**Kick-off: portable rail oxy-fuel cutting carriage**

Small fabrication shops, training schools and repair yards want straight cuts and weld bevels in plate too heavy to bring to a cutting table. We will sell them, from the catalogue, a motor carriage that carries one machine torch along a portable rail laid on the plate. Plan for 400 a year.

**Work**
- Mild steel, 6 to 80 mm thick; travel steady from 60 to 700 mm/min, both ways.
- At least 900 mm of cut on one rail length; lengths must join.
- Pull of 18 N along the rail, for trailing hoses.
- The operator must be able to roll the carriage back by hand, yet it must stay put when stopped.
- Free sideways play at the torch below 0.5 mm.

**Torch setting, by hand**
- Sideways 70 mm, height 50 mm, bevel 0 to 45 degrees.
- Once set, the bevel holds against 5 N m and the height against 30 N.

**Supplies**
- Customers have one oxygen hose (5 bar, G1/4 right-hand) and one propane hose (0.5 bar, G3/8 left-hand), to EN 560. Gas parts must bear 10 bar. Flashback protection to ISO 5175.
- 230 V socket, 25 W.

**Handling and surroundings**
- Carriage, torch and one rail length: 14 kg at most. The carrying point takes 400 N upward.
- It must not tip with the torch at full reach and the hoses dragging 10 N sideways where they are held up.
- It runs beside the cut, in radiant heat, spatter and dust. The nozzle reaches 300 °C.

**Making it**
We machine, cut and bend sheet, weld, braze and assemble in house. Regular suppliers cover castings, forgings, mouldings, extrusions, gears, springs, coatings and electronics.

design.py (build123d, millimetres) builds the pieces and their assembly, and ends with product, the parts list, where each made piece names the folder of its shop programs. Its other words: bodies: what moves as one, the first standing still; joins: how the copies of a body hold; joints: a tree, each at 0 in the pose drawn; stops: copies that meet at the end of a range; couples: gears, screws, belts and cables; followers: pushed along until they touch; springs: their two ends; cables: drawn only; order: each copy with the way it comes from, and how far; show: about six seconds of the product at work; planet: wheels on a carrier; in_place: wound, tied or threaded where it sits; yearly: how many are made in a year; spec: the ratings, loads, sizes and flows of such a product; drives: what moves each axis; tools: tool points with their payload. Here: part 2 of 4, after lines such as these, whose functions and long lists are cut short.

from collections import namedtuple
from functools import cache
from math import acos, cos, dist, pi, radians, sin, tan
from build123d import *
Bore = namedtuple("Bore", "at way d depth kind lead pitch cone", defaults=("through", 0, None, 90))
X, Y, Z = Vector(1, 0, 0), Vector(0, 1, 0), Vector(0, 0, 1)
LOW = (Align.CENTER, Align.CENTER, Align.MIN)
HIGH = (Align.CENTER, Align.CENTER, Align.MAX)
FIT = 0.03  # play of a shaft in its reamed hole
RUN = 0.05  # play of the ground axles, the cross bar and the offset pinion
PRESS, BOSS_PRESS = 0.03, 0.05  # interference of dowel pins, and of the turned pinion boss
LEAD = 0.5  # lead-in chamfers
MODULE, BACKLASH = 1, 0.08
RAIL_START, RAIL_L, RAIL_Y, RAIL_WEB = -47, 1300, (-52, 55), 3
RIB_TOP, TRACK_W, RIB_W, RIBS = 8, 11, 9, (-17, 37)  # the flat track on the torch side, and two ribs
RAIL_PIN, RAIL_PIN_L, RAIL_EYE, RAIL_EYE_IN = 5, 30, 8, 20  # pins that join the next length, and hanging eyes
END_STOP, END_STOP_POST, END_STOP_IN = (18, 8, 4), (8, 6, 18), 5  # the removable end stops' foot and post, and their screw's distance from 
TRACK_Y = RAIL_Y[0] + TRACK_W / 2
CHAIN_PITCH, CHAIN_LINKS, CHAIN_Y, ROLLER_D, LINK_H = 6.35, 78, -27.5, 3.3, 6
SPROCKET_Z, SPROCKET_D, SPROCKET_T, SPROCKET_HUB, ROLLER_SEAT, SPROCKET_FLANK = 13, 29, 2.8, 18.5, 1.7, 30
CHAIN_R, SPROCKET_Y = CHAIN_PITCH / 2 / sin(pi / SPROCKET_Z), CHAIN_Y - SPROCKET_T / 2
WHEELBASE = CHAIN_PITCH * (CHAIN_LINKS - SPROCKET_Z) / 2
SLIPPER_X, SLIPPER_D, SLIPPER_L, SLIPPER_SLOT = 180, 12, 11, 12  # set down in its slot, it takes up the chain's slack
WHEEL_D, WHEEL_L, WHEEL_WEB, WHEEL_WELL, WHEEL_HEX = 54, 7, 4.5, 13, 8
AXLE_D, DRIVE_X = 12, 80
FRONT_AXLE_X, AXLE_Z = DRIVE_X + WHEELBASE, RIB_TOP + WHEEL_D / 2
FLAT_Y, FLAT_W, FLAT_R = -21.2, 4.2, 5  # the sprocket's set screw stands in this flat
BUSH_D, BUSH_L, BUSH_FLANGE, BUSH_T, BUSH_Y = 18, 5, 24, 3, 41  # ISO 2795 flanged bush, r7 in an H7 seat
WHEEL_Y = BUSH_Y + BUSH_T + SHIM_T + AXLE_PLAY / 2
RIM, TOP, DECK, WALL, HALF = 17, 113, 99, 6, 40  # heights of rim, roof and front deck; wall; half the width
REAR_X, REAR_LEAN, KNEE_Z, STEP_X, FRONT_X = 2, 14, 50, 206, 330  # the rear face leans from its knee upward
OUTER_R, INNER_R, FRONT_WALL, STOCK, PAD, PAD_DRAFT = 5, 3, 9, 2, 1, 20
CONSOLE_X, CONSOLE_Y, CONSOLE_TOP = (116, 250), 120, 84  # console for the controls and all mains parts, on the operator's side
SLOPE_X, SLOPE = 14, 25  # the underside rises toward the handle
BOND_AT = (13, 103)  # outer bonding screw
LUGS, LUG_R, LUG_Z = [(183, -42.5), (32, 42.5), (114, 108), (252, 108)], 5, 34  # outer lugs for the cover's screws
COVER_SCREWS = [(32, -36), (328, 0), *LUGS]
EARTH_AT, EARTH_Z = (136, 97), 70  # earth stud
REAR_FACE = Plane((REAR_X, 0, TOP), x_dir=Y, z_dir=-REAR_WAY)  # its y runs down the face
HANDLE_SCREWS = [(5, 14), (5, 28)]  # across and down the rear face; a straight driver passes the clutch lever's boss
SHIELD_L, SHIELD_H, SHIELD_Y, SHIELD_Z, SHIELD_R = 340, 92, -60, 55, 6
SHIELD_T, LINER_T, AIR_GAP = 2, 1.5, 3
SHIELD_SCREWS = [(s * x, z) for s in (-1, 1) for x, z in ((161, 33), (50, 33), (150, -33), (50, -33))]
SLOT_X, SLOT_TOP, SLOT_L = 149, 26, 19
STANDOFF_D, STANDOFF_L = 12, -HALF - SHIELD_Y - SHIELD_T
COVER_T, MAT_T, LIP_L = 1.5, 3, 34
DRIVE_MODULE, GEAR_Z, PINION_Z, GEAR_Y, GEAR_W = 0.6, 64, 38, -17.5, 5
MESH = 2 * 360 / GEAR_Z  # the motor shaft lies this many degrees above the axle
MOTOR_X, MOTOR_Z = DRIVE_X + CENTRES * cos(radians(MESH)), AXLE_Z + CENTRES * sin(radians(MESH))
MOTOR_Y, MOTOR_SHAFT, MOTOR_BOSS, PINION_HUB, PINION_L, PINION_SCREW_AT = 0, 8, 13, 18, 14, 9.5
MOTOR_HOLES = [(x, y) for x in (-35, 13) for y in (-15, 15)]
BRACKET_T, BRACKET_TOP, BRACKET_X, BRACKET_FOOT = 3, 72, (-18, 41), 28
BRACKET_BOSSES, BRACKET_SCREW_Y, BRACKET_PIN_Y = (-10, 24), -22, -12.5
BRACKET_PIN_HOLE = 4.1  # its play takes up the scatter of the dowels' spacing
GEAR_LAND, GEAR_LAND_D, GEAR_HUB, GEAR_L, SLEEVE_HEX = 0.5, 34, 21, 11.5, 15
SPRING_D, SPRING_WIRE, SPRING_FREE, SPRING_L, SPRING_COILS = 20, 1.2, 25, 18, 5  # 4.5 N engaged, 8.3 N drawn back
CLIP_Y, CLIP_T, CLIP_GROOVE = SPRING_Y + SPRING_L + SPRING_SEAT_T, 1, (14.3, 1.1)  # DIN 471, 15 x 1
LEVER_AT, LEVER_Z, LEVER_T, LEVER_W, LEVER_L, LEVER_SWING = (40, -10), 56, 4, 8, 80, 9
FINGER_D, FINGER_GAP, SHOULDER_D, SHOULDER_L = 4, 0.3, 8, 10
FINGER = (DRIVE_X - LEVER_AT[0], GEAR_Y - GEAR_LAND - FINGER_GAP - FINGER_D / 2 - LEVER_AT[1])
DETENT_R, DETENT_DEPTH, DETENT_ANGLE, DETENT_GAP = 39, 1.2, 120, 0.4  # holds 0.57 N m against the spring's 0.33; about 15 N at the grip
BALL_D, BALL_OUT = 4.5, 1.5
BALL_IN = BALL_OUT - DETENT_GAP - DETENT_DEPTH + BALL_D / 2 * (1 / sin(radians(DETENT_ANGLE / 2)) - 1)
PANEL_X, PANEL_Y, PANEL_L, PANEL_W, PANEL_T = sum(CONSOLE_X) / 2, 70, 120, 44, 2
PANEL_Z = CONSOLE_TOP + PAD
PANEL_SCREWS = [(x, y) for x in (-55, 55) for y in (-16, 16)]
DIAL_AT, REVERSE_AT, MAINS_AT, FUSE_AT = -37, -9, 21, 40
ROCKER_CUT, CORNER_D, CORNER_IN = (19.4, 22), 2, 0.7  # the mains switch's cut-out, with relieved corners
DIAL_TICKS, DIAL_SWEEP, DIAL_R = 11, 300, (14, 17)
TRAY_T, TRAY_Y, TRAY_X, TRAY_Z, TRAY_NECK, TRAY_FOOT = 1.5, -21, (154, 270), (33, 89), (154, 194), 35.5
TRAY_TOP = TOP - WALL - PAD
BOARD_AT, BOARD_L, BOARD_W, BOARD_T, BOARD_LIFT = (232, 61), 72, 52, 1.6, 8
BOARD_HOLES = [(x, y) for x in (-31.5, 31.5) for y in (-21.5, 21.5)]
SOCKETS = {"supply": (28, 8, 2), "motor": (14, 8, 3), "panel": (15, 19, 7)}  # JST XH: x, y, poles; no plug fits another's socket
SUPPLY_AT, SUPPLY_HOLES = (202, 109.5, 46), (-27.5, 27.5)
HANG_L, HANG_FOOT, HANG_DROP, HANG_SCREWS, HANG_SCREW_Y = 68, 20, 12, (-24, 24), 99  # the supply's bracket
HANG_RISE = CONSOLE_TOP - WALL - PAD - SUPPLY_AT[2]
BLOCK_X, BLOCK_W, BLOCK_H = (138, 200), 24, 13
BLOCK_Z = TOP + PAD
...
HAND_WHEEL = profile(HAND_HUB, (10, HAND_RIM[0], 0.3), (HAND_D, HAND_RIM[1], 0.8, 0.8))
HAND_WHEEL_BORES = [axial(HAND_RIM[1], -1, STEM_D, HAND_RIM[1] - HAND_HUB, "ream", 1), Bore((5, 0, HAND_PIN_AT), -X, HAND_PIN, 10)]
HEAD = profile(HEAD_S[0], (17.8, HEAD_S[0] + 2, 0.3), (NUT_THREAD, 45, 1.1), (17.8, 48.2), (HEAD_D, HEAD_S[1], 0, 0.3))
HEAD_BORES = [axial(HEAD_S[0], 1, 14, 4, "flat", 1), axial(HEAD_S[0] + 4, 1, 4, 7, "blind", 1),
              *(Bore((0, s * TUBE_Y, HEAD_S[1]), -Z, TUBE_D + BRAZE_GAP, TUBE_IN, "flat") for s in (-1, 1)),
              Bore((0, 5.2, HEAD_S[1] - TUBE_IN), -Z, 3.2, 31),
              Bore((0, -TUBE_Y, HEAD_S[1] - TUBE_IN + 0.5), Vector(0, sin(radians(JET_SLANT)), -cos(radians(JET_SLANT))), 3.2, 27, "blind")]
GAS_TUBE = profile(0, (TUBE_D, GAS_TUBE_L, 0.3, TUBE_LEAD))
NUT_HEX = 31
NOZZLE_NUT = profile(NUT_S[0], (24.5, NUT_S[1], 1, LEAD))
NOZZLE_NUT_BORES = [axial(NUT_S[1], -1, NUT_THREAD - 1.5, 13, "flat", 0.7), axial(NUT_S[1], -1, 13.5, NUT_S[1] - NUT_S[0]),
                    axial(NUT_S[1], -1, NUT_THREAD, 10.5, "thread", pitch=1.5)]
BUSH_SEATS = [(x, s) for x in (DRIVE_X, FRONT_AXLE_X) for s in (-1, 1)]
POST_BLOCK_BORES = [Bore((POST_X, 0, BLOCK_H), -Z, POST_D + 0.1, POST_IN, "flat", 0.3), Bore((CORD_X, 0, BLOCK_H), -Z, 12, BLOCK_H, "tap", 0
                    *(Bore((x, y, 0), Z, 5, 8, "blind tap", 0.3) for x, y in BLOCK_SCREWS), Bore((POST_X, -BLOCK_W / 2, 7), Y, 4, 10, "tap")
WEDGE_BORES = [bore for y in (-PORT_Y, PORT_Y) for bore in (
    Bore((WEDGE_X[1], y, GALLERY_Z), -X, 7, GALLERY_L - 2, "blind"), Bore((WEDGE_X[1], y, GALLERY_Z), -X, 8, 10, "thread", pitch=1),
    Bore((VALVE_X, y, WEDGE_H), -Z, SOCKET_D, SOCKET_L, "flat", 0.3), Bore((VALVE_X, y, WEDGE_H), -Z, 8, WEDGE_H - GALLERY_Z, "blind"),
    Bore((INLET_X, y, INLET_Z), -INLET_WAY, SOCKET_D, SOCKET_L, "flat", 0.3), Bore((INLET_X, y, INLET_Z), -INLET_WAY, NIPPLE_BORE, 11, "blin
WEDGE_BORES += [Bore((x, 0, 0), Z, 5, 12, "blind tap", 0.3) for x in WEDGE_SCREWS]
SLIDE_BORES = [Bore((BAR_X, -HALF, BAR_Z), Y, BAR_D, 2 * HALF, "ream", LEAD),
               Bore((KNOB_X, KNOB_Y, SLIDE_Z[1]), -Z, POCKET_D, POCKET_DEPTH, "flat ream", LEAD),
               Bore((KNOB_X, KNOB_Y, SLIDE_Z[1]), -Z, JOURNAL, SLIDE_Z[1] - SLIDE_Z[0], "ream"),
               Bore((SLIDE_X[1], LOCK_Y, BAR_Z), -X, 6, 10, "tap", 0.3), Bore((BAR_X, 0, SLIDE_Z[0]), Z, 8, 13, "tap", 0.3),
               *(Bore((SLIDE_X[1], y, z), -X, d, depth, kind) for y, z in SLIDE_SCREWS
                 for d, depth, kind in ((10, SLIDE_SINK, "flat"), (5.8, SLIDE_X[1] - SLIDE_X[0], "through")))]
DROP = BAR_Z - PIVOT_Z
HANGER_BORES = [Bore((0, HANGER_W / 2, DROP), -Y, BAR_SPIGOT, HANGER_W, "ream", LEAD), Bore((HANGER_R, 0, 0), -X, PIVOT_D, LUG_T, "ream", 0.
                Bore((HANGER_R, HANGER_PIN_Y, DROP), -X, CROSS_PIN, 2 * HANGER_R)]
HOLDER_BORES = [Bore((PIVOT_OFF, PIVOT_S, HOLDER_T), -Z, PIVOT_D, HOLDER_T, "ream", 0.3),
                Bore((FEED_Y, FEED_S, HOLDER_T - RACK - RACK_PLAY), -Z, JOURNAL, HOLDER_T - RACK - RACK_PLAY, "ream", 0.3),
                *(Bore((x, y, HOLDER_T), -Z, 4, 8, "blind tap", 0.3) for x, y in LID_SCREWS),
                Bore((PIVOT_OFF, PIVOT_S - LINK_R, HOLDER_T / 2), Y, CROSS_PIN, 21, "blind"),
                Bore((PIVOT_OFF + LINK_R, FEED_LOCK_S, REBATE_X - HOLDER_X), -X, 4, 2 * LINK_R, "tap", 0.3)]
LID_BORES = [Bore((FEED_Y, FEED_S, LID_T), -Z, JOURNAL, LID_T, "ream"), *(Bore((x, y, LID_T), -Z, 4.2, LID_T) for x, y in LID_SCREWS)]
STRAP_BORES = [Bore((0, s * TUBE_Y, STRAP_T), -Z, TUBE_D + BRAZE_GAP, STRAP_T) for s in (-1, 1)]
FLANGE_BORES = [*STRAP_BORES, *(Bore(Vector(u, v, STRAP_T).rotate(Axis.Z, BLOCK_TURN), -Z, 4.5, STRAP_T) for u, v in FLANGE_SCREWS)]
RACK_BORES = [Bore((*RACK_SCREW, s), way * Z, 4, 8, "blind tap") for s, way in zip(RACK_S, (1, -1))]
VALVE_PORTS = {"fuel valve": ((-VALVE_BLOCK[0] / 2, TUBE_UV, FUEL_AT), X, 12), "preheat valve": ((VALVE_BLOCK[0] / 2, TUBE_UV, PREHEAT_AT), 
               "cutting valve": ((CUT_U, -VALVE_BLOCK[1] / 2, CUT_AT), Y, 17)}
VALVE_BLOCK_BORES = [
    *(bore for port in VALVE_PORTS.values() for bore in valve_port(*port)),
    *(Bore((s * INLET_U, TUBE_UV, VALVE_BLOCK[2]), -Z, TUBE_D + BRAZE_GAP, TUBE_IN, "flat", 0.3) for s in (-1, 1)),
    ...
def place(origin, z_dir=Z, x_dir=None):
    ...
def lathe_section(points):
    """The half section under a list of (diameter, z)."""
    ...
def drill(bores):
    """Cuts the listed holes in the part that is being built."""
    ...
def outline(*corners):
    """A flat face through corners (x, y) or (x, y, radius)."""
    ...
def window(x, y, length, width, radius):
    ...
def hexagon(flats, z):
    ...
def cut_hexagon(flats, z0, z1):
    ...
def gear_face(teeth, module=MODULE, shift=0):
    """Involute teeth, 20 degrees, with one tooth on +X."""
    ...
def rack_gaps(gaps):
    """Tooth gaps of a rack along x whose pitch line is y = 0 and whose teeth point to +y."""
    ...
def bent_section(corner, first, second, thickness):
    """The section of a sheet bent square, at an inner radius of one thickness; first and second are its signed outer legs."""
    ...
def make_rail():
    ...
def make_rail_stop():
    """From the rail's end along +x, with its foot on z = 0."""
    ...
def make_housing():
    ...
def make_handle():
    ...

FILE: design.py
RIM_Y, RIM_FAR = HALF + 2, CONSOLE_Y + 1
LIP_X = SLOPE_X + (MAT_T - 0.3) / tan(radians(SLOPE))  # where the cover's top face turns up


def floor_face(rear):
    """The plan of the underside from x = rear forward, with its screw holes."""
    x0, x1 = CONSOLE_X[0] - 1, CONSOLE_X[1] + 1
    with BuildSketch() as plan:
        add(outline((rear, -RIM_Y), (FRONT_X + 2, -RIM_Y, OUTER_R), (FRONT_X + 2, RIM_Y, OUTER_R), (x1, RIM_Y, OUTER_R), (x1, RIM_FAR, OUTER_R),
                    (x0, RIM_FAR, OUTER_R), (x0, RIM_Y, OUTER_R), (rear, RIM_Y)))
        with Locations(*LUGS):
            Circle(LUG_R)
        with Locations(*COVER_SCREWS):
            Circle(2.25, mode=Mode.SUBTRACT)
    return plan.sketch.face()


def make_bottom_cover():
    knee = LIP_X - COVER_T * tan(radians(SLOPE / 2))
    tip = Vector(LIP_X, COVER_T) + Vector(*polar(LIP_L, 180 - SLOPE))
    under = tip + Vector(*polar(COVER_T, 270 - SLOPE))
    lip = outline((LIP_X + 3, 0), (LIP_X + 3, COVER_T), (LIP_X, COVER_T, COVER_T), (tip.X, tip.Y), (under.X, under.Y), (knee, 0, 2 * COVER_T))
    with BuildPart() as cover:
        extrude(floor_face(LIP_X + 3), COVER_T, Z)
        extrude(Plane.XZ * lip, RIM_Y, both=True)
    return cover.part


def make_insulating_board():
    with BuildPart() as board:
        extrude(floor_face(LIP_X + 1), MAT_T, Z)
        with BuildSketch():
            add(window(DRIVE_X, GEAR_Y + 4, 26, 20, 2))  # room under the drive gear
            add(window(DRIVE_X + WHEELBASE / 2, CHAIN_Y - 1, WHEELBASE + 20, 12, 2))  # and under the chain
        extrude(amount=MAT_T, mode=Mode.SUBTRACT)
    return board.part


def shield_face(slot):
    with BuildSketch() as sheet:
        RectangleRounded(SHIELD_L, SHIELD_H, SHIELD_R)
        with Locations(*SHIELD_SCREWS):
            Circle(2.25, mode=Mode.SUBTRACT)
        with Locations(*[(s * SLOT_X, SLOT_TOP - SLOT_L / 2) for s in (-1, 1)]):  # the shield is set for height in these slots
            SlotCenterToCenter(SLOT_L, slot, 90, mode=Mode.SUBTRACT)
    return sheet.sketch


def make_outer_shield():
    with BuildPart() as shield:
        extrude(shield_face(6.6), SHIELD_T)
    return shield.part


def make_inner_shield():
    with BuildPart() as shield:
        extrude(shield_face(STANDOFF_D + 1), LINER_T)
    return shield.part


def make_shield_standoff():
    with BuildPart() as standoff:
        revolve(lathe_section(STANDOFF))
        drill(STANDOFF_BORES)
    return standoff.part


# Running gear

def wheel_disc(corners, bores):
    with BuildPart() as wheel:
        revolve(lathe_section(corners))
        drill(bores)
        extrude(hexagon(WHEEL_HEX, 0), WHEEL_WEB, Z, mode=Mode.SUBTRACT)
    return wheel.part


def make_wheel():
    return wheel_disc(WHEEL, WHEEL_BORES)


def make_guide_wheel():
    return wheel_disc([*GUIDE_WHEEL[:2], *VEE, *GUIDE_WHEEL[2:]], GUIDE_WHEEL_BORES)


def make_axle():
    with BuildPart() as axle:
        revolve(lathe_section(AXLE))
        for ends in ((-AXLE_END, -WHEEL_Y), (WHEEL_Y, AXLE_END)):
            cut_hexagon(WHEEL_HEX - FIT, *ends)
        with Locations((0, FLAT_R, FLAT_Y)):
            Box(AXLE_D, AXLE_D, FLAT_W, align=(Align.CENTER, Align.MIN, Align.CENTER), mode=Mode.SUBTRACT)
        drill(AXLE_BORES)
    return axle.part


def gap_side(r, reach):
    """One side of a sprocket's gap on +x, at r from the roller's centre: where it leaves the seat, and a point that far out along the flank."""
    foot = Vector(CHAIN_R, 0) + Vector(*polar(r, 90 + SPROCKET_FLANK))
    return foot, foot + Vector(*polar(reach, SPROCKET_FLANK))


def sprocket_gaps(start):
    foot, tip = gap_side(ROLLER_SEAT, ROLLER_D)
    with BuildSketch() as gap:
        with BuildLine():
            Polyline(foot, tip, (tip.X, -tip.Y), (foot.X, -foot.Y))
            ThreePointArc(foot, (CHAIN_R - ROLLER_SEAT, 0), (foot.X, -foot.Y))
        make_face()
    return [Rot(0, 0, start + 360 * k / SPROCKET_Z) * gap.face() for k in range(SPROCKET_Z)]


def make_front_sprocket():
    with BuildPart() as sprocket:
        revolve(lathe_section(FRONT_SPROCKET))
        extrude(sprocket_gaps(0), SPROCKET_T, Z, mode=Mode.SUBTRACT)
        drill(FRONT_SPROCKET_BORES)
    return sprocket.part


def make_drive_sprocket():
    with BuildPart() as sprocket:
        revolve(lathe_section(DRIVE_SPROCKET))
        extrude(sprocket_gaps(180), SPROCKET_T, Z, mode=Mode.SUBTRACT)
        cut_hexagon(SLEEVE_HEX - RUN, SPROCKET_L, SLEEVE_AT)
        drill(DRIVE_SPROCKET_BORES)
    return sprocket.part


def make_chain_slipper():
    with BuildPart() as slipper:
        revolve(lathe_section(SLIPPER))
        drill(SLIPPER_BORES)
    return slipper.part


def tooth_lead(teeth, z, way):
    """The section of the chamfer that leads the teeth's ends into mesh."""
    tip = DRIVE_MODULE * (teeth / 2 + 1)
    return Plane.XZ * outline((tip - LEAD, z), (tip + LEAD, z), (tip + LEAD, z + 2 * way * LEAD))


def make_drive_gear():
    with BuildPart() as gear:
        extrude(gear_face(GEAR_Z, DRIVE_MODULE), GEAR_W, Z)
        revolve(tooth_lead(GEAR_Z, 0, 1), mode=Mode.SUBTRACT)
        revolve([lathe_section(GEAR[:2]), lathe_section(GEAR[-3:])])
        extrude(hexagon(SLEEVE_HEX, GEAR_L), GEAR_L + GEAR_LAND, -Z, mode=Mode.SUBTRACT)
    return gear.part


def make_motor_pinion():
    with BuildPart() as pinion:
        extrude(gear_face(PINION_Z, DRIVE_MODULE), GEAR_W, Z)
        revolve(tooth_lead(PINION_Z, GEAR_W, -1), mode=Mode.SUBTRACT)
        revolve(lathe_section(PINION[-3:]))
        drill(PINION_BORES)
    return pinion.part


def make_clutch_spring():
    with BuildPart() as spring:
        Cylinder(SPRING_D / 2, SPRING_L, align=LOW)
        Hole(SPRING_D / 2 - SPRING_WIRE)
    return spring.part


LEVER_BORES = [Bore((0, 0, LEVER_T), -Z, SHOULDER_D + 0.1, LEVER_T, "ream"), Bore((*FINGER, LEVER_T), -Z, FINGER_D - PRESS, LEVER_T, "ream")]


def lever_face():
    middle, flare = 90 - LEVER_SWING / 2, 1.1 * DETENT_DEPTH
    notch = outline((DETENT_R - DETENT_DEPTH, 0), *((DETENT_R - DETENT_DEPTH + flare, s * flare * tan(radians(DETENT_ANGLE / 2))) for s in (-1, 1)))
    with BuildSketch() as plan:
        Circle(DETENT_R)
        add(outline((0, 0), *(polar(2 * DETENT_R, middle + s * 12) for s in (-1, 1))), mode=Mode.INTERSECT)
        add([Rot(0, 0, 90 - swing) * notch for swing in (0, LEVER_SWING)], mode=Mode.SUBTRACT)
        for arm in ((-LEVER_L, 0), FINGER, polar(DETENT_R - LEVER_W, middle)):
            SlotCenterPoint(Vector(arm) / 2, arm, LEVER_W)
        Circle(9)
        with Locations(FINGER):
            Circle(5)
    return plan.sketch.face()


def make_clutch_lever():
    with BuildPart() as lever:
        extrude(lever_face(), LEVER_T, Z)
        drill(LEVER_BORES)
    return lever.part


BRACKET_RISE = BRACKET_TOP - MOTOR_Z
BRACKET_DROP, CLINCH_HOLE = 21, 6.4
BRACKET_BORES = [Bore((0, 0, 0), -Y, MOTOR_BOSS + FIT, BRACKET_T, "ream", 0.3),
                 *(Bore((x, BRACKET_PIN_Y - MOTOR_Y, BRACKET_RISE), -Z, BRACKET_PIN_HOLE, BRACKET_T, "ream", 0.3) for x in BRACKET_BOSSES)]


def make_motor_bracket():
    """About the motor's shaft, with the motor's face on y = 0."""
    with BuildPart() as bracket:
        section = bent_section((0, BRACKET_RISE), -BRACKET_FOOT, -BRACKET_RISE - BRACKET_DROP, BRACKET_T)
        extrude(Plane.YZ.offset(BRACKET_X[0]) * section, BRACKET_X[1] - BRACKET_X[0], X)
        with BuildSketch(Plane.XZ):
            with Locations(*[(-x, z) for x, z in MOTOR_HOLES]):
                Circle(2.25)
        extrude(amount=BRACKET_T, mode=Mode.SUBTRACT)
        with Locations(*[(x, BRACKET_SCREW_Y - MOTOR_Y, BRACKET_RISE) for x in BRACKET_BOSSES]):
            Hole(2.75, BRACKET_T)
        drill(BRACKET_BORES)
    return bracket.part


# Electrics

PANEL_HOLES = [(DIAL_AT, 0, 7.3), (DIAL_AT, 7.8, 3), (REVERSE_AT, 0, 6.2), (FUSE_AT, 0, 12.2), *((x, y, 4.5) for x, y in PANEL_SCREWS)]
DIAL_ANGLES = [180 + DIAL_SWEEP * (k / (DIAL_TICKS - 1) - 0.5) for k in range(DIAL_TICKS)]


def rocker_corners(inset):
    return [(MAINS_AT + i * (ROCKER_CUT[0] / 2 - inset), j * (ROCKER_CUT[1] / 2 - inset)) for i, j in ((-1, -1), (1, -1), (1, 1), (-1, 1))]


def panel_face():
    with BuildSketch() as plan:
        RectangleRounded(PANEL_L, PANEL_W, 3)
        for x, y, d in PANEL_HOLES:
            with Locations((x, y)):
                Circle(d / 2, mode=Mode.SUBTRACT)
    return plan.sketch.face()


def make_control_panel():
    with BuildPart() as panel:
        extrude(panel_face(), PANEL_T, Z)
        with BuildSketch():
            add(outline(*rocker_corners(0)))
            with Locations(*rocker_corners(CORNER_IN)):
                Circle(CORNER_D / 2)
        extrude(amount=PANEL_T, mode=Mode.SUBTRACT)
        marks = [Pos(DIAL_AT, 0, PANEL_T) * Rot(0, 0, angle) * Pos(DIAL_R[0], 0) for angle in DIAL_ANGLES]
        add([at * tick(DIAL_R[1] - DIAL_R[0]) for at in marks], mode=Mode.SUBTRACT)
    return panel.part


TRAY_HOLES = [(BOARD_AT[0] + x, BOARD_AT[1] - y, 4.2) for x, y in BOARD_HOLES]
SLIPPER_Z = AXLE_Z + CHAIN_R + (LINK_H + SLIPPER_D) / 2


def tray_foot_cuts():
    """The screw holes, and a notch that is open the way the cord bends."""
    with BuildSketch() as cuts:
        SlotCenterPoint((CORD_X, TRAY_FOOT / 2), (CORD_X, 0), 2 * CORD_D)
        with Locations(*BLOCK_SCREWS):
            Circle(2.75)
    return cuts.sketch


def tray_face(top):
    """The tray's upright wall in x and z, its neck running up to top."""
    (x0, x1), (z0, z1), (n0, n1) = TRAY_X, TRAY_Z, TRAY_NECK
    with BuildSketch() as wall:
        add(outline((x0, z0, 3), (x1, z0, 3), (x1, z1, 3), (n1, z1, 3), (n1, top), (n0, top)))
        with Locations((SLIPPER_X, SLIPPER_Z - SLIPPER_SLOT / 2)):
            SlotCenterToCenter(SLIPPER_SLOT, 4.5, 90, mode=Mode.SUBTRACT)
        for x, z, d in TRAY_HOLES:
            with Locations((x, z)):
                Circle(d / 2, mode=Mode.SUBTRACT)
    return wall.sketch.face()


def make_electrics_tray():
    with BuildPart() as tray:
        extrude(Plane.XZ.offset(-TRAY_Y) * tray_face(TRAY_TOP - 5), TRAY_T, Y)
        extrude(Plane.YZ.offset(TRAY_NECK[0]) * bent_section((TRAY_Y, TRAY_TOP), TRAY_FOOT, -5, TRAY_T), TRAY_NECK[1] - TRAY_NECK[0], X)
        extrude(Pos(0, 0, TRAY_TOP) * tray_foot_cuts(), TRAY_T, -Z, mode=Mode.SUBTRACT)
    return tray.part


def make_supply_bracket():
    """About the middle of the supply's base, which lies on y = 0."""
    with BuildPart() as bracket:
        extrude(Plane.YZ * bent_section((TRAY_T, HANG_RISE), -HANG_FOOT, -HANG_RISE - HANG_DROP, TRAY_T), HANG_L / 2, both=True)
        drill(Bore((x, 0, 0), Y, 3.4, TRAY_T) for x in SUPPLY_HOLES)
        with Locations(*[(x, HANG_SCREW_Y - SUPPLY_AT[1], HANG_RISE) for x in HANG_SCREWS]):
            Hole(CLINCH_HOLE / 2, TRAY_T)
    return bracket.part


def make_speed_board():
    with BuildPart() as board:
        Box(BOARD_L, BOARD_W, BOARD_T, align=LOW)
        with Locations(*BOARD_HOLES):
            Hole(1.6)
    return board.part


# Hose support

def post_block_face():
    return window(sum(BLOCK_X) / 2, 0, BLOCK_X[1] - BLOCK_X[0], BLOCK_W, 2)


def make_post_block():
    with BuildPart() as block:
        extrude(post_block_face(), BLOCK_H, Z)
        drill(POST_BLOCK_BORES)
    return block.part


POST_FOOT = BLOCK_Z + BLOCK_H - POST_IN
POST_STRAIGHT = RING_Z - POST_FOOT - POST_BEND


def make_hose_post():
    with BuildPart() as post:
        with BuildLine(Plane.XZ) as stem:
            Line((0, 0), (0, POST_STRAIGHT))
            JernArc((0, POST_STRAIGHT), (0, 1), POST_BEND, -90)
        with BuildSketch():
            Circle(POST_D / 2)
        sweep(path=stem.line)
        revolve(post.faces().filter_by(Axis.X)[0], Axis((POST_BEND, -RING_R, 0), -Z), RING_ARC)
    return post.part


# Distributor and valves

WEDGE_TOE = WEDGE_H - (WEDGE_CREST - WEDGE_X[0]) * tan(radians(WEDGE_SLOPE))


def wedge_face():
    return Plane.XZ * outline((WEDGE_X[0], 0), (WEDGE_X[1], 0), (WEDGE_X[1], WEDGE_H), (WEDGE_CREST, WEDGE_H), (WEDGE_X[0], WEDGE_TOE))


def make_distributor():
    with BuildPart() as distributor:
        extrude(wedge_face(), WEDGE_W / 2, both=True)
        drill(WEDGE_BORES)
    return distributor.part


def make_heat_barrier():
    with BuildPart() as barrier:
        with BuildSketch():
            with Locations((sum(BARRIER_X) / 2, 0)):
                RectangleRounded(BARRIER_X[1] - BARRIER_X[0] + 2, BARRIER_W + 2, 2)
            with Locations(*[(x, 0) for x in WEDGE_SCREWS]):
                Circle(2.75, mode=Mode.SUBTRACT)
        extrude(amount=BARRIER_T)
    return barrier.part


def nipple(gas):
    with BuildPart() as fitting:
        revolve(lathe_section(NIPPLES[gas]))
        with GridLocations(0, gas.collar, 1, 2):
            Box(gas.collar, 2 * NIPPLE_FLAT, NIPPLE_COLLAR, align=LOW, mode=Mode.SUBTRACT)
        drill(NIPPLE_BORES[gas])
    return fitting.part


def make_oxygen_nipple():
    return nipple(OXYGEN)


def make_fuel_nipple():
    return nipple(FUEL)


def make_valve_body():
    with BuildPart() as body:
        revolve(lathe_section(VALVE_BODY))
        split(bisect_by=Plane.XZ.offset(BODY_FLAT), keep=Keep.BOTTOM)
        drill(VALVE_BODY_BORES)
    return body.part


def make_valve_bonnet():
    with BuildPart() as bonnet:
        revolve(lathe_section(BONNET))
        drill(BONNET_BORES)
    return bonnet.part


def make_valve_stem():
    with BuildPart() as stem:
        revolve(lathe_section(STEM))
        drill(STEM_BORES)
    return stem.part


def make_gland_nut():
    with BuildPart() as nut:
        revolve(lathe_section(GLAND))
        cut_hexagon(GLAND_FLATS, GLAND_HEX, GLAND[-1][1])
        drill(GLAND_BORES)
    return nut.part


def make_valve_wheel():
    with BuildPart() as wheel:
        revolve(lathe_section(HAND_WHEEL))
        with PolarLocations(FLUTE_AT, HAND_FLUTES):
            Cylinder(FLUTE_R, HAND_RIM[1], align=LOW, mode=Mode.SUBTRACT)
        drill(HAND_WHEEL_BORES)
    return wheel.part


# Cross slide

def slide_block_face():
    """Seen along the rail, in y and z."""
    return window(0, sum(SLIDE_Z) / 2, 2 * HALF, SLIDE_Z[1] - SLIDE_Z[0], 4)


def make_slide_block():
    with BuildPart() as block:
        extrude(Plane.YZ.offset(SLIDE_X[0]) * slide_block_face(), SLIDE_X[1] - SLIDE_X[0], X)
        drill(SLIDE_BORES)
    return block.part


def make_cross_bar():
    with BuildPart() as bar:
        revolve(lathe_section(CROSS_BAR))
        teeth = Plane((MODULE - BAR_D / 2, 0, KNOB_Y), x_dir=Z, z_dir=-Y)
        extrude([teeth * gap for gap in rack_gaps(BAR_GAPS)], BAR_D / 2, both=True, mode=Mode.SUBTRACT)
        with BuildSketch(Plane.XZ.offset(-BAR_D / 2)):  # the guide screw runs in this groove, whose ends are the stops
            with Locations((0, -sum(OFFSET) / 2)):
                SlotCenterToCenter(OFFSET[1] - OFFSET[0], GUIDE_W, 90)
        extrude(amount=GUIDE_DEPTH, mode=Mode.SUBTRACT)
        drill(CROSS_BAR_BORES)
    return bar.part


def hand_pinion(shape, face, bores):
    with BuildPart() as pinion:
        extrude(gear_face(SMALL_Z, shift=SMALL_SHIFT), face, both=True)
        revolve(lathe_section([*shape[:2], *shape[-2:]]))
        drill(bores)
    return pinion.part


def make_offset_pinion():
    return hand_pinion(OFFSET_PINION, OFFSET_FACE, OFFSET_PINION_BORES)


def make_feed_pinion():
    return hand_pinion(FEED_PINION, FEED_FACE, FEED_PINION_BORES)


def make_pinion_boss():
    with BuildPart() as boss:
        revolve(lathe_section(BOSS))
        drill(BOSS_BORES)
    return boss.part


# Bevel swivel and holder

TICK_ANGLES = [90 - TICK_STEP * k for k in range(TILT_MOST // TICK_STEP + 1)]
STOP_ARC, STOP_W = (270 - TILT_MOST + 0.6, 270 - 0.6), STOP_PIN + 0.2


def hanger_face():
    """Seen along the rail, about the bevel pivot."""
    with BuildSketch() as face:
        Circle(HANGER_W / 2)
        Rectangle(HANGER_W, DROP + HANGER_R, align=(Align.CENTER, Align.MIN))
    return face.sketch.face()


def tick(length):
    """The room that a pointed cutter leaves along +x, in a face on z = 0."""
    with BuildPart() as groove:
        extrude(Plane.YZ * outline((0, -TICK_DEPTH), (2 * TICK_DEPTH, TICK_DEPTH), (-2 * TICK_DEPTH, TICK_DEPTH)), length, X)
    return groove.part


def make_hanger():
    front = Plane.YZ.offset(HANGER_R)
    with BuildPart() as hanger:
        extrude(Plane.YZ * hanger_face(), HANGER_R, both=True)
        with BuildSketch(Plane.XZ):
            with Locations((0, DROP)):
                Circle(HANGER_R)
                Rectangle(2 * HANGER_R, HANGER_R, align=(Align.CENTER, Align.MAX))
            with Locations((HANGER_R, DROP)):
                Rectangle(LUG_T, 2 * DROP, align=(Align.MAX, Align.MAX))
        extrude(amount=HANGER_W, both=True, mode=Mode.INTERSECT)
        with BuildSketch(front):  # the spindle's stop pin runs in this groove
            SlotArc(Edge.make_circle(STOP_R, start_angle=STOP_ARC[0], end_angle=STOP_ARC[1]), STOP_W)
        extrude(amount=-STOP_DEPTH, mode=Mode.SUBTRACT)
        add([front * Rot(0, 0, angle) * Pos(TICK_R, 0) * tick(TICK_L) for angle in TICK_ANGLES], mode=Mode.SUBTRACT)
        drill(HANGER_BORES)
    return hanger.part


def make_bevel_spindle():
    with BuildPart() as spindle:
        revolve(lathe_section(SPINDLE))
        add(place((0, SPINDLE_FLANGE / 2, 0), Y, Z) * tick(SPINDLE_FLANGE_T), mode=Mode.SUBTRACT)  # index for the bevel scale
        drill(SPINDLE_BORES)
    return spindle.part


SLIDER_ENDS = (SLIDER_S - SLIDER_L / 2, SLIDER_S + SLIDER_L / 2)


def holder_face(foot):
    """The slider, and the link that runs down from it to a round end about y = foot."""
    near, far = PIVOT_OFF - LINK_R, PIVOT_OFF + LINK_R
    with BuildSketch() as face:
        add(outline((near, foot), (far, foot), (far, SLIDER_ENDS[1], 5), (SLIDER_Y, SLIDER_ENDS[1], 2), (SLIDER_Y, SLIDER_ENDS[0], 2), (near, SLIDER_ENDS[0], 3.2)))
        with Locations((PIVOT_OFF, foot)):
            Circle(LINK_R)
    return face.sketch.face()

def make_torch_holder():
    with BuildPart() as holder:
        extrude(holder_face(PIVOT_S), HOLDER_T, Z)
        with BuildSketch(Plane.XY.offset(HOLDER_T)):
            with Locations((RACK_AT[1], SLIDER_S)):
                Rectangle(RACK + RACK_PLAY, 2 * SLIDER_L)
            with Locations((FEED_Y, FEED_S)):
                Circle(POCKET_D / 2)
        extrude(amount=-RACK - RACK_PLAY, mode=Mode.SUBTRACT)
        drill(HOLDER_BORES)
    return holder.part


def lid_face():
    return holder_face(LID_SCREWS[1][1])


def make_holder_lid():
    with BuildPart() as lid:
        extrude(lid_face(), LID_T, Z)
        drill(LID_BORES)
    return lid.part


# Torch

def valve_block_face():
    return window(0, 0, *VALVE_BLOCK[:2], 0.6)


def make_valve_block():
    with BuildPart() as block:
        extrude(valve_block_face(), VALVE_BLOCK[2])
        drill(VALVE_BLOCK_BORES)
    return block.part


def make_injector():
    with BuildPart() as injector:
        revolve(lathe_section(INJECTOR))
        drill(INJECTOR_BORES)
    return injector.part


def tube(length):
    with BuildPart() as piece:
        Cylinder(TUBE_D / 2, length, align=LOW)
        Hole(TUBE_D / 2 - TUBE_WALL)
    return piece.part


def make_gas_tube():
    with BuildPart() as piece:
        revolve(lathe_section(GAS_TUBE))
        Hole(TUBE_D / 2 - TUBE_WALL)
    return piece.part


def make_inlet_tube():
    return tube(NECK_L)


def strap_face():
    eye, small = Vector(*RACK_SCREW), 5
    heading = Vector(1, 0).get_angle(eye)
    spread = acos((HEAD_D / 2 - small) / eye.length) * 180 / pi
    left, right = (Vector(*polar(1, heading + s * spread)) for s in (1, -1))
    with BuildSketch() as face:
        Circle(HEAD_D / 2)
        Polygon(right * HEAD_D / 2, eye + right * small, eye + left * small, left * HEAD_D / 2, align=None)
        with Locations(eye):
            Circle(small)
            Circle(2.1, mode=Mode.SUBTRACT)
    return face.sketch.face()


def make_rack_strap():
    with BuildPart() as strap:
        extrude(strap_face(), STRAP_T, Z)
        drill(STRAP_BORES)
    return strap.part


def flange_face():
    with BuildSketch() as face:
        add(strap_face())
        RectangleRounded(*VALVE_BLOCK[:2], 0.6, rotation=BLOCK_TURN)
    return face.sketch.face()


def make_tube_flange():
    with BuildPart() as flange:
        extrude(flange_face(), STRAP_T, Z)
        drill(FLANGE_BORES)
    return flange.part


def make_torch_rack():
    with BuildPart() as rack:
        with Locations((*RACK_AT, SLIDER_S)):
            Box(RACK, RACK, RACK_S[1] - RACK_S[0])
        teeth = Plane((RACK_AT[0], RACK_AT[1] + RACK / 2 - MODULE, FEED_S), x_dir=Z, z_dir=-X)
        extrude([teeth * gap for gap in rack_gaps(RACK_GAPS)], RACK, both=True, mode=Mode.SUBTRACT)
        with Locations((REBATE_X, REBATE_Y + REBATE_DEPTH / 2, SLIDER_S)):
            Box(REBATE_W, REBATE_DEPTH, RACK_S[1] - RACK_S[0], mode=Mode.SUBTRACT)
        drill(RACK_BORES)
    return rack.part


def make_torch_head():
    with BuildPart() as head:
        revolve(lathe_section(HEAD))
        with Locations((0, 0, HEAD_FLAT_S)), GridLocations(HEAD_D, 0, 2, 1):
            Box(HEAD_D - HEAD_FLATS, HEAD_D, HEAD_FLAT_L, mode=Mode.SUBTRACT)
        drill(HEAD_BORES)
    return head.part


def make_nozzle_nut():
    with BuildPart() as nut:
        revolve(lathe_section(NOZZLE_NUT))
        cut_hexagon(NUT_FLATS, NUT_S[0], NUT_HEX)
        drill(NOZZLE_NUT_BORES)
    return nut.part


# Bought parts

KEYS = {3: 2.5, 4: 3, 5: 4, 6: 5}


def make_cap_screw(d, length):  # ISO 4762
    with BuildPart() as screw:
        revolve(lathe_section(profile(-length, (d, 0, 0.1 * d), (1.5 * d + 1, d, 0, 0.1 * d))))
        extrude(hexagon(KEYS[d], d), 0.55 * d, -Z, mode=Mode.SUBTRACT)
    return screw.part


def make_button_screw(d, length):  # ISO 7380
    head, high = {3: 5.7, 4: 7.6, 5: 9.5, 6: 10.5}[d], 0.55 * d
    with BuildPart() as screw:
        with BuildSketch(Plane.XZ):
            with BuildLine():
                Polyline((0.42 * d, high), (0, high), (0, -length), (0.4 * d, -length), (d / 2, 0.1 * d - length), (d / 2, 0), (head / 2, 0), (head / 2, 0.15 * high))
                RadiusArc((head / 2, 0.15 * high), (0.42 * d, high), -d)
            make_face()
        revolve()
        extrude(hexagon({3: 2, 4: 2.5, 5: 3, 6: 4}[d], high), 0.6 * high, -Z, mode=Mode.SUBTRACT)
    return screw.part


def make_set_screw(d, length):  # ISO 4026
    with BuildPart() as screw:
        revolve(lathe_section(profile(-length, (d, 0, 0.1 * d))))
        extrude(hexagon(d / 2, 0), d / 2, -Z, mode=Mode.SUBTRACT)
    return screw.part


def make_dog_screw():  # ISO 4028 M8
    with BuildPart() as screw:
        revolve(lathe_section(profile(-GUIDE_L, (5.5, 4.2 - GUIDE_L, 0.2), (8, 0, 0.8, 0.6))))
        extrude(hexagon(4, 0), 5, -Z, mode=Mode.SUBTRACT)
    return screw.part


def make_nut(d, flats, high):  # ISO 4032, ISO 4035 and panel nuts
    with BuildPart() as nut:
        extrude(hexagon(flats, 0), high, Z)
        bevel = (0.1 * flats, 0.045 * flats)
        revolve(lathe_section(profile(0, (1.18 * flats, high, bevel, bevel))), mode=Mode.INTERSECT)
        Hole(d / 2)
    return nut.part


def make_hexagon_screw():  # ISO 4017 M4 x 10
    with BuildPart() as screw:
        revolve(lathe_section(profile(-10, (4, 0, 0.4), (8.2, 2.8, 0, (0.7, 0.4)))))
        cut_hexagon(7, 0, 2.8)
    return screw.part


def make_ring(bore, outside, high):  # washers, spacers and standoffs
    with BuildPart() as ring:
        Cylinder(outside / 2, high, align=LOW)
        Hole(bore / 2)
    return ring.part


def make_toothed_washer():  # DIN 6797 A, pressed flat
    with BuildPart() as washer:
        add(make_ring(4.3, 8, 0.5))
        with PolarLocations(4, 8):
            Box(2, 1, 2, mode=Mode.SUBTRACT)
    return washer.part


def make_dowel(d, length):  # ISO 2338 and ISO 8734
    with BuildPart() as pin:
        revolve(lathe_section(profile(0, (d, length, 0.1 * d, 0.1 * d))))
    return pin.part


def make_spring_pin(d, length):  # ISO 8752, about its middle
    with BuildPart() as pin:
        revolve(lathe_section(profile(-length / 2, (d, length / 2, (0.06 * d, 0.2 * d), (0.06 * d, 0.2 * d)))))
        Hole(0.3 * d)
        Box(d, 0.12 * d, length, align=(Align.MIN, Align.CENTER, Align.CENTER), mode=Mode.SUBTRACT)
    return pin.part


def make_clinch_nut():
    with BuildPart() as nut:
        revolve(lathe_section(profile(-0.9, (CLINCH_HOLE, 0), (8.7, 2))))
        Hole(2.5)
    return nut.part


def make_axle_bush():
    with BuildPart() as bush:
        revolve(lathe_section(profile(-BUSH_L, (BUSH_D, 0, 0.4), (BUSH_FLANGE, BUSH_T, 0, 0.4))))
        Hole((AXLE_D + 0.02) / 2)
    return bush.part


def make_shoulder_screw():  # ISO 7379
    with BuildPart() as screw:
        revolve(lathe_section(profile(-11, (6, -2.6, 0.6), (4.6, 0), (SHOULDER_D, SHOULDER_L), (13, SHOULDER_L + 5.5, 0, 0.5))))
        extrude(hexagon(4, SHOULDER_L + 5.5), 3.3, -Z, mode=Mode.SUBTRACT)
    return screw.part


def make_ball_plunger():
    with BuildPart() as body:
        revolve(lathe_section(profile(-16, (8, 0, 0.6, 0.6))))
        drill([axial(0, -1, BALL_D - 0.06, 1, "flat"), axial(-0.27, -1, BALL_D + 0.1, 9.6, "flat")])
        with Locations((0, 0, -16)):
            Box(8, 1.2, 3, mode=Mode.SUBTRACT)
    return body.part


def make_plunger_ball():
    with BuildPart() as ball:
        with Locations((0, 0, BALL_OUT - BALL_D / 2)):
            Sphere(BALL_D / 2)
    return ball.part


def make_circlip():  # DIN 471
    with BuildPart() as clip:
        with BuildSketch():
            with Locations((0.5, 0)):
                Circle(8.85)
            add(window(-8.4, 0, 3.8, 8, 1.5))
            Circle(CLIP_GROOVE[0] / 2, mode=Mode.SUBTRACT)
            with Locations((-8.6, 0)):
                Rectangle(6, 1, mode=Mode.SUBTRACT)
                with GridLocations(0, 4.5, 1, 2):
                    Circle(0.85, mode=Mode.SUBTRACT)
        extrude(amount=CLIP_T)
    return clip.part


def chain_pins():
    """Round the loop from the back of the rear sprocket, over the upper run."""
    quarter, run, upper = SPROCKET_Z / 4, WHEELBASE / CHAIN_PITCH, []
    for k in range(CHAIN_LINKS // 2 + 1):
        straight = min(max(k - quarter, 0), run)
        upper.append(Vector(straight * CHAIN_PITCH, 0) + Vector(*polar(CHAIN_R, 180 - (k - straight) * 360 / SPROCKET_Z)))
    return upper + [Vector(pin.X, -pin.Y) for pin in upper[-2:0:-1]]


def make_chain():
    with BuildPart() as chain:
        with BuildSketch(Plane.XY.offset(1.55)):
            SlotCenterPoint((WHEELBASE / 2, 0), (0, 0), 2 * CHAIN_R + LINK_H)
            SlotCenterPoint((WHEELBASE / 2, 0), (0, 0), 2 * CHAIN_R - LINK_H, mode=Mode.SUBTRACT)
        extrude(amount=2.4)
        mirror(about=Plane.XY)
        with Locations(*chain_pins()):
            Cylinder(ROLLER_D / 2, 3.1)
    return chain.part


def make_o_ring(bore, cord):
    with BuildPart() as ring:
        Torus((bore + cord) / 2, cord / 2)
    return ring.part


def make_wing_screw():  # DIN 316 M6, American form
    with BuildPart() as screw:
        extrude(Plane.XZ * outline((3, 0.5), (7, 0.5), (14.5, 13, 3), (8, 17.5, 3), (3, 7)), 1.6, both=True)
        mirror(about=Plane.YZ)
        revolve(lathe_section(profile(-LOCK_L, (6, 0, 0.6), (13, 8, 0, (1, 8)))))
    return screw.part


def make_thumb_screw():  # DIN 464 M4
    with BuildPart() as screw:
        revolve(lathe_section(profile(-FEED_LOCK_L, (4, 0, 0.4), (8, 6), (16, 9.5, 0.4, 0.4))))
        with Locations((0, 0, 8)), PolarLocations(8, 30):
            Box(0.5, 0.5, 6, rotation=(0, 0, 45), mode=Mode.SUBTRACT)
    return screw.part


def make_star_knob(d, hub, high):  # DIN 6336 C, reamed and cross-drilled
    with BuildPart() as knob:
        with BuildSketch(Plane.XY.offset(hub)) as star:
            Circle(d / 2)
            with PolarLocations(d * 0.56, 7):
                Circle(d * 0.15, mode=Mode.SUBTRACT)
            fillet(star.vertices(), d * 0.06)
        extrude(amount=high - hub)
        with Locations((0, 0, high - d * 1.2)):
            Sphere(d * 1.2, mode=Mode.INTERSECT)
        Cylinder(7, hub, align=LOW)
        drill([axial(0, 1, JOURNAL, KNOB_IN + 1, "flat"), Bore((7, 0, KNOB_PIN_AT), -X, KNOB_PIN, 14)])
    return knob.part


def make_lever_grip():  # soft, and stretched over the lever
    with BuildPart() as grip:
        Cylinder(5.5, 25, align=LOW)
        fillet(grip.edges().sort_by(Axis.Z)[-1], 2)
        Box(LEVER_W - 0.08, LEVER_T - 0.08, 23, align=LOW, mode=Mode.SUBTRACT)
    return grip.part


def make_gearbox():
    with BuildPart() as gearbox:
        with Locations((-11, 0, 0)):
            Box(58, 40, 33, align=HIGH)
        fillet(gearbox.edges().filter_by(Axis.Z), 3)
        Cylinder(MOTOR_BOSS / 2, 1, align=LOW)
        Hole(MOTOR_SHAFT / 2 + 0.05)
        drill(Bore((x, y, 0), -Z, 4, 6, "flat") for x, y in MOTOR_HOLES)
    return gearbox.part


MOTOR_TAGS = [(-100, y, -16.5) for y in (-10.4, 10.4)]


def make_motor():
    with BuildPart() as motor:
        with Locations(place((-40, 0, -16.5), -X)):
            Cylinder(15.75, 52, align=LOW)
            fillet(motor.faces().sort_by(Axis.X)[0].edges(), 1.5)
            Cylinder(6.3, 54.4, align=LOW)
        with Locations(*MOTOR_TAGS):
            Box(8, 0.5, 2.8, align=(Align.MIN, Align.CENTER, Align.CENTER))
    return motor.part


def make_motor_shaft():
    with BuildPart() as shaft:
        revolve(lathe_section(profile(-33, (MOTOR_SHAFT, 15, 0.4, 0.4))))
        with Locations((7, 0, 9)):
            Box(8, 8, 12, mode=Mode.SUBTRACT)
    return shaft.part


SUPPLY_ENDS = {name: (32, 7.62 * k - 18.7, 17.5) for k, name in enumerate(("live", "neutral", "earth", "minus", "plus"))}


def make_power_supply():
    with BuildPart() as supply:
        Box(78, 51, 1.5, align=LOW)
        with Locations((-7, 0, 0)):
            Box(64, 51, 28, align=LOW)
        with Locations((31, -3.46, 0)):
            Box(12, 39.6, 15, align=LOW)
            with GridLocations(0, 7.62, 1, 6):
                Box(12, 1.5, 23, align=LOW)
        with Locations(*SUPPLY_ENDS.values()):
            Cylinder(2.7, 2.5, align=HIGH)
        with Locations((-7, 0, 28)), GridLocations(8, 8, 6, 4):
            Cylinder(2.5, 2, mode=Mode.SUBTRACT)
        drill(Bore((x, 0, 0), Z, 3, 2, "flat") for x in SUPPLY_HOLES)
    return supply.part


POT_LUGS = [(17.5, y, -3.55) for y in (-5, 0, 5)]


def make_potentiometer():
    with BuildPart() as body:
        revolve(lathe_section(profile(-8.5, (16.5, 0, 0.8), (7, 7, 0, 0.3))))
        with Locations((6.25, 0, -2.6)):
            Box(12.5, 14, 1.4)
        with Locations(*POT_LUGS):
            Box(17.5, 2.2, 0.5, align=(Align.MAX, Align.CENTER, Align.CENTER))
        with Locations((0, 7.8, 0.5)):
            Box(2.4, 0.9, 2)
        drill([axial(7, -1, 6.12, 8.5, "flat")])
    return body.part


def make_potentiometer_shaft():
    with BuildPart() as shaft:
        revolve(lathe_section(profile(-1.4, (6, 20, 0, 0.5))))
        with Locations((6.5, 0, 15)):
            Box(10, 10, 10, mode=Mode.SUBTRACT)
    return shaft.part


def make_speed_knob():
    with BuildPart() as knob:
        revolve(lathe_section(profile(0, (25, 17, 0, 0.6))))
        with Locations((0, 0, 8)), PolarLocations(12.5, 36, 5):
            Box(0.6, 0.6, 13, rotation=(0, 0, 45), mode=Mode.SUBTRACT)
        with Locations((-12.5, 0, 17)):
            Box(15, 0.8, 0.6, mode=Mode.SUBTRACT)
        drill([axial(0, 1, 16, 3, "flat"), axial(0, 1, 6.06, 15, "flat"), Bore((12.5, 0, 6.5), -X, 4, 12.5, "flat")])
    return knob.part


TOGGLE_ENDS = {(i, j): (4.7 * i, 2.4 * j, -13.9) for i in (-1, 0, 1) for j in (-1, 1)}
TOGGLE_PIVOT, TOGGLE_TILT = 6.9, 12.5


def make_toggle_switch():
    with BuildPart() as switch:
        Box(13.2, 12.2, 9.7, align=HIGH)
        revolve(lathe_section(profile(0, (6, 9, 0, 0.4))))
        with Locations(*TOGGLE_ENDS.values()):
            Box(0.8, 2, 4.2, align=LOW)
        drill([axial(9, -1, 4.42, 4.5, "flat")])
    return switch.part


def make_toggle_lever():
    with BuildPart() as lever:
        Sphere(2.16)
        revolve(lathe_section([(2, 0), (3, 11.5), (2, 12.6)]))
    return lever.part


ROCKER_ENDS = {(i, j): (7 * i, 5.5 * j, -20) for i in (0, 1) for j in (-1, 1)}
ROCKER_PIVOT, ROCKER_TILT = 1, 10


def make_rocker_switch():
    with BuildPart() as switch:
        Box(21, 24, 2, align=LOW)
        fillet(switch.edges().filter_by(Axis.Z), 1)
        chamfer(switch.faces().sort_by(Axis.Z)[-1].edges(), 0.5)
        Box(18.9, 21.7, 12.5, align=HIGH)
        extrude([Plane.XZ * outline((s * 9.4, 0.5 - PANEL_T), (s * 10.15, -2.9), (s * 9.4, -8)) for s in (-1, 1)], 4.8, both=True)  # snap wedges
        with Locations((0, 0, -4.6)):
            Box(16.9, 20.3, 8, align=LOW, mode=Mode.SUBTRACT)
        with Locations(place((0, 0, ROCKER_PIVOT), Y)):
            Cylinder(0.65, 21.2, mode=Mode.SUBTRACT)
        with Locations(*ROCKER_ENDS.values()):
            Box(0.8, 4.8, 7.5, align=LOW)
    return switch.part


def make_rocker():
    with BuildPart() as rocker:
        with BuildSketch(Plane.XZ):
            Circle(8.3)
            add(outline((0, 1.3), (8.3, 2.8), (8.3, -2), (-8.3, -2), (-8.3, 2.8)), mode=Mode.INTERSECT)
        extrude(amount=10, both=True)
        Cylinder(0.6, 21.1, rotation=(90, 0, 0))
    return rocker.part


FUSE_ENDS = [(x, 0, -33.5) for x in (2.4, -2.4)]


def make_fuse_holder():
    with BuildPart() as holder:
        revolve(lathe_section(profile(-26, (9, -9), (12, PANEL_T), (15, PANEL_T + 2.5), (12, PANEL_T + 10, 0, 1))))
        with Locations(*FUSE_ENDS):
            Box(0.8, 4.8, 7.5, align=LOW)
        with Locations((0, 0, PANEL_T + 10)):
            Box(8, 1.2, 3, mode=Mode.SUBTRACT)
    return holder.part


RECEPTACLE_L = 11


def make_receptacle():  # DIN 46245, about the end of its 4.8 x 0.8 tab
    with BuildPart() as receptacle:
        with Locations((0, 0, -2)):
            Box(3.6, 7.4, 9, align=LOW)
        fillet(receptacle.edges().filter_by(Axis.Z), 1)
        Cylinder(1.75, RECEPTACLE_L, align=HIGH)
        Box(0.8 - PRESS, 4.8, 7, align=LOW, mode=Mode.SUBTRACT)
    return receptacle.part


def make_socket(poles):  # JST XH
    with BuildPart() as socket:
        Box(2.5 * poles + 2.4, 5.8, 7, align=LOW)
        with Locations((0, 0, 2)):
            Box(2.5 * poles + 0.8, 4.1, 5, align=LOW, mode=Mode.SUBTRACT)
            Box(1.2, 4, 5, align=(Align.CENTER, Align.MIN, Align.MIN), mode=Mode.SUBTRACT)
    return socket.part


def make_plug(poles):
    with BuildPart() as plug:
        with Locations((0, 0, 2)):
            Box(2.5 * poles + 0.8, 4.1 + PRESS, 7.8, align=LOW)
            Box(1, 2.8, 7.8, align=(Align.CENTER, Align.MIN, Align.MIN))
    return plug.part


def make_ring_terminal():
    with BuildPart() as terminal:
        Cylinder(4, 0.75, align=LOW)
        Box(9, 3, 0.75, align=(Align.MIN, Align.CENTER, Align.MIN))
        with Locations(place((7, 0, 2.3), X)):
            Cylinder(2.15, 10, align=LOW)
        Hole(2.15)
    return terminal.part


def make_cord_guard():
    ribs = [land for k in range(6) for land in ((9.5, 20 + 5.6 * k), (14.5 - 0.5 * k, 23 + 5.6 * k, 0.6, 0.6))]
    with BuildPart() as guard:
        revolve(lathe_section(profile(-BLOCK_H, (12, 0, 0.6), (14.5, 17.4, 0, 1.5), *ribs)))
        extrude([hexagon(15, 0), hexagon(15, 7)], 4.5, Z)
        Hole(CORD_D / 2 + 0.05)
    return guard.part


def make_mains_plug():  # CEE 7/7
    with BuildPart() as plug:
        revolve(lathe_section([(9, 0), (12, 20), (26, 32), (36, 40), (36, 58)]))
        with Locations((-9.5, 0, 58), (9.5, 0, 58)):
            Cylinder(2.4, 19, align=LOW)
    return plug.part


UNION = (9, 21, 24)  # a union nut's mouth, shoulder and back, over the nipple's seat face


def nose(gas, shank_end, *lands):
    """The outside of a fitting, from the cone that seats in the nipple."""
    tip = (gas.tip, NIPPLE_L - (gas.mouth - gas.tip) / 2 / tan(radians(30)))
    return [tip, *profile(NIPPLE_L, (gas.mouth, 18.6), (gas.flange, UNION[1]), (gas.shank, shank_end), *lands)]


def make_union_nut(gas):
    with BuildPart() as nut:
        add(Pos(0, 0, UNION[0]) * make_nut(gas.shank + 0.2, gas.flats, UNION[2] - UNION[0]))
        drill([axial(UNION[0], 1, gas.d, UNION[1] - UNION[0], "flat")])
        if gas.left:  # the notch that marks a left-hand thread
            with Locations((0, 0, 16)):
                Torus(0.59 * gas.flats, 0.9, mode=Mode.SUBTRACT)
    return nut.part


def make_hose_tail(gas, barb, rise=0):
    with BuildPart() as tail:
        revolve(lathe_section(nose(gas, FERRULE_AT + rise, (barb, FERRULE_AT + FERRULE_L + rise, 0, 0.4))))
        Hole(min(barb - 1.5, 5.5) / 2)
    return tail.part


def make_check_valve(gas):
    return make_hose_tail(gas, 5.5, CHECK_RISE)


def make_ferrule(barb, hose):  # crimped, with the hose's end in it
    with BuildPart() as ferrule:
        revolve(lathe_section(profile(FERRULE_AT, (hose + 2.5, FERRULE_AT + FERRULE_L, 1, 0.4))))
        with Locations(*[(0, 0, FERRULE_AT + z) for z in (7, 12, 17)]):
            Torus(hose / 2 + 1.8, 1, mode=Mode.SUBTRACT)
        Hole(barb / 2, 2 * FERRULE_AT)
    return ferrule.part


def make_arrestor(gas):  # its captive nut draws its nose into the nipple's cone
    top = ARRESTOR_RISE + NIPPLE_L
    with BuildPart() as arrestor:
        revolve(lathe_section(nose(gas, 26, (22, 32, 1, 0.6), (20, 34), (22, 40, 0.6, 0.6), (20, 42), (22, 58, 0.6, 1), (gas.d - 2, top - 11), (gas.d, top, 0, 1))))
        extrude(hexagon(19, 58), 6, Z)
        drill([axial(top, -1, NIPPLE_BORE, 7, "flat", (gas.mouth - NIPPLE_BORE) / 2, cone=60), axial(top, -1, 5, top)])
    return arrestor.part


def make_nozzle():
    with BuildPart() as nozzle:
        revolve(lathe_section([(7.5, 0), (12.5, 18), (12.5, 31), (17, 31), (17, 33.5), (14, 35), (7, 35), (7, 37.5), (4, 39)]))
        drill([axial(0, 1, 2.2, 39)])
        drill(Bore(Vector(*polar(2.4, 60 * k), -1), Vector(*polar(2.6, 60 * k), 36).normalized(), 1.3, 36) for k in range(6))
    return nozzle.part


# Where the groups lie

SITE = Rot(0, 0, 90)  # the machine's frame on the floor
END_STOPS = [Pos(RAIL_START + k * RAIL_L, TRACK_Y, RIB_TOP) * Rot(0, 0, 180 * k) for k in (0, 1)]
TORCH = Pos(TORCH_X, PIVOT_Y, PIVOT_Z) * Rot(-TILT, 0, 0) * Pos(0, -PIVOT_OFF, -PIVOT_S)
SWIVEL = Pos(BAR_X + HANGER_R, PIVOT_Y, PIVOT_Z) * Rot(-TILT, 0, 0) * place((0, 0, 0), X)
HOLDER = TORCH * place((HOLDER_X, 0, 0), X)
FEED_AXIS = TORCH * place((RACK_AT[0], FEED_Y, FEED_S), X, -Y)
FEED_SCREW = TORCH * place((REBATE_X, REBATE_Y + FEED_LOCK_L, FEED_LOCK_S), Y)
BLOCK = TORCH * Pos(0, 0, BLOCK_S) * Rot(0, 0, BLOCK_TURN)
MIXER = BLOCK * Pos(-TUBE_UV, TUBE_UV)
NECKS = {gas: BLOCK * Pos(s * INLET_U, TUBE_UV, VALVE_BLOCK[2] - TUBE_IN) for gas, s in ((OXYGEN, 1), (FUEL, -1))}
SIDES = {OXYGEN: -1, FUEL: 1}
BODIES = {gas: Pos(VALVE_X, s * PORT_Y, WEDGE_Z + WEDGE_H) * Rot(0, 0, 90 + s * (90 + BODY_SPLAY)) for gas, s in SIDES.items()}
INLETS = {gas: place((INLET_X, s * PORT_Y, WEDGE_Z + INLET_Z), INLET_WAY) for gas, s in SIDES.items()}
OUTLETS = {gas: Pos(BODIES[gas].position) * Pos(0, 0, BODY_H) * Rot(0, 0, 30) for gas in SIDES}
TORCH_INLETS = {gas: NECKS[gas] * Pos(0, 0, NECK_L + SOCKET_L - TUBE_IN) * Rot(0, 0, 30) for gas in SIDES}
CHECKS = {gas: TORCH_INLETS[gas] * Pos(0, 0, CHECK_RISE) for gas in SIDES}
SUPPLIES = {gas: INLETS[gas] * Pos(0, 0, ARRESTOR_RISE) for gas in SIDES}
VALVES = {**{name: BLOCK * place(at, -way) for name, (at, way, _) in VALVE_PORTS.items()},
          "oxygen stop valve": BODIES[OXYGEN] * place((0, -BODY_FLAT, BODY_AXIS), -Y), "fuel stop valve": BODIES[FUEL] * place((0, -BODY_FLAT, BODY_AXIS), -Y)}
STEMS = [valve * Pos(0, 0, VALVE_LIFT / 2) for valve in VALVES.values()]
SHIELD = place((SHIELD_L / 2, SHIELD_Y + SHIELD_T, SHIELD_Z), -Y)
MOTOR = place((MOTOR_X, MOTOR_Y, MOTOR_Z), -Y, -X)
FLAT_WAY = X.rotate(Axis.Y, -MESH - 180 / PINION_Z)
PINION_AXIS = place((MOTOR_X, GEAR_Y, MOTOR_Z), Y, FLAT_WAY)
AXLES = [place((x, 0, AXLE_Z), Y) for x in (DRIVE_X, FRONT_AXLE_X)]
AXLE_ENDS = [place((x, 0, AXLE_Z), s * Y) for x, s in BUSH_SEATS]
SLIPPER_AT = place((SLIPPER_X, TRAY_Y, SLIPPER_Z), Y)
LEVER = Pos(*LEVER_AT, LEVER_Z)
DETENT = LEVER * place((0, DETENT_R + DETENT_GAP, LEVER_T / 2), -Y)
BALL = DETENT * Pos(0, 0, -BALL_IN)
PANEL = Pos(PANEL_X, PANEL_Y, PANEL_Z) * Rot(0, 0, 180)
DIAL, REVERSE, FUSE = (PANEL * Pos(x, 0) for x in (DIAL_AT, REVERSE_AT, FUSE_AT))
MAINS = PANEL * Pos(MAINS_AT, 0, PANEL_T)
BOARD = place((BOARD_AT[0], TRAY_Y + BOARD_LIFT, BOARD_AT[1]), Y)
PLUGS = {name: BOARD * Pos(x, y, BOARD_T) for name, (x, y, _) in SOCKETS.items()}
SUPPLY = place(SUPPLY_AT, -Y, -X)
TABS = dict(zip(("neutral out", "live out", "neutral in", "live in", "fuse in", "fuse out"),
                [*(MAINS * Pos(ROCKER_ENDS[i, j]) for i in (0, 1) for j in (1, -1)), *(FUSE * Pos(at) for at in FUSE_ENDS)]))
EARTH_TAGS = [place((*EARTH_AT, EARTH_Z - 0.75 * k), -Z) * Rot(0, 0, turn) for k, turn in enumerate((105, -15))]
MAINS_PLUG = place((905, 330, 18), Vector(0.5, 1, 0), Vector(1, -0.5, 0))
ACROSS = place((0, 0, 0), X)


def point(frame, *at):
    return list((frame * Pos(*at)).position)


def heading(frame):
    return list(Plane(frame).z_dir)


if __name__ == "__main__":
    wheel, guide_wheel, axle, valve_wheel, bush = make_wheel(), make_guide_wheel(), make_axle(), make_valve_wheel(), make_axle_bush()
    bonnet, stem, gland, o_ring, valve_body = make_valve_bonnet(), make_valve_stem(), make_gland_nut(), make_o_ring(STEM_D, 1.5), make_valve_body()
    button_m4x8, button_m4x10, receptacle = make_button_screw(4, 8), make_button_screw(4, 10), make_receptacle()
    oxygen_nipple, fuel_nipple, oxygen_nut, fuel_nut = make_oxygen_nipple(), make_fuel_nipple(), make_union_nut(OXYGEN), make_union_nut(FUEL)
    button_m4x12, cap_m4x10, nut_m4, knob_pin = make_button_screw(4, 12), make_cap_screw(4, 10), make_nut(4, 7, 3.2), make_spring_pin(KNOB_PIN, 14)
    assembly = Compound(children=[
        SITE * Pos(RAIL_START, 0, 0) * make_rail(),  # Rail-1
        *[SITE * place((RAIL_START + RAIL_L - RAIL_PIN_L / 2, y, RIB_TOP / 2), X) * make_dowel(RAIL_PIN, RAIL_PIN_L) for y in RIBS],  # Rail pin
        *[SITE * at * make_rail_stop() for at in END_STOPS],  # Rail stop
        *[SITE * at * Pos(END_STOP_IN, 0, END_STOP[2]) * cap_m4x10 for at in END_STOPS],  # Rail stop screw
        SITE * make_housing(),  # Housing-1
        SITE * make_handle(),  # Handle-1
        *[SITE * REAR_FACE.location * place((*at, -WALL), -Z) * make_cap_screw(6, 20) for at in HANDLE_SCREWS],  # Handle screw
        SITE * place((BOND_AT[0], 0.5 - HALF, BOND_AT[1]), -Y) * make_button_screw(5, 6),  # Bonding screw-1
        SITE * Pos(0, 0, RIM - MAT_T) * make_insulating_board(),  # Insulating board-1
        SITE * Pos(0, 0, RIM - MAT_T - COVER_T) * make_bottom_cover(),  # Bottom cover-1
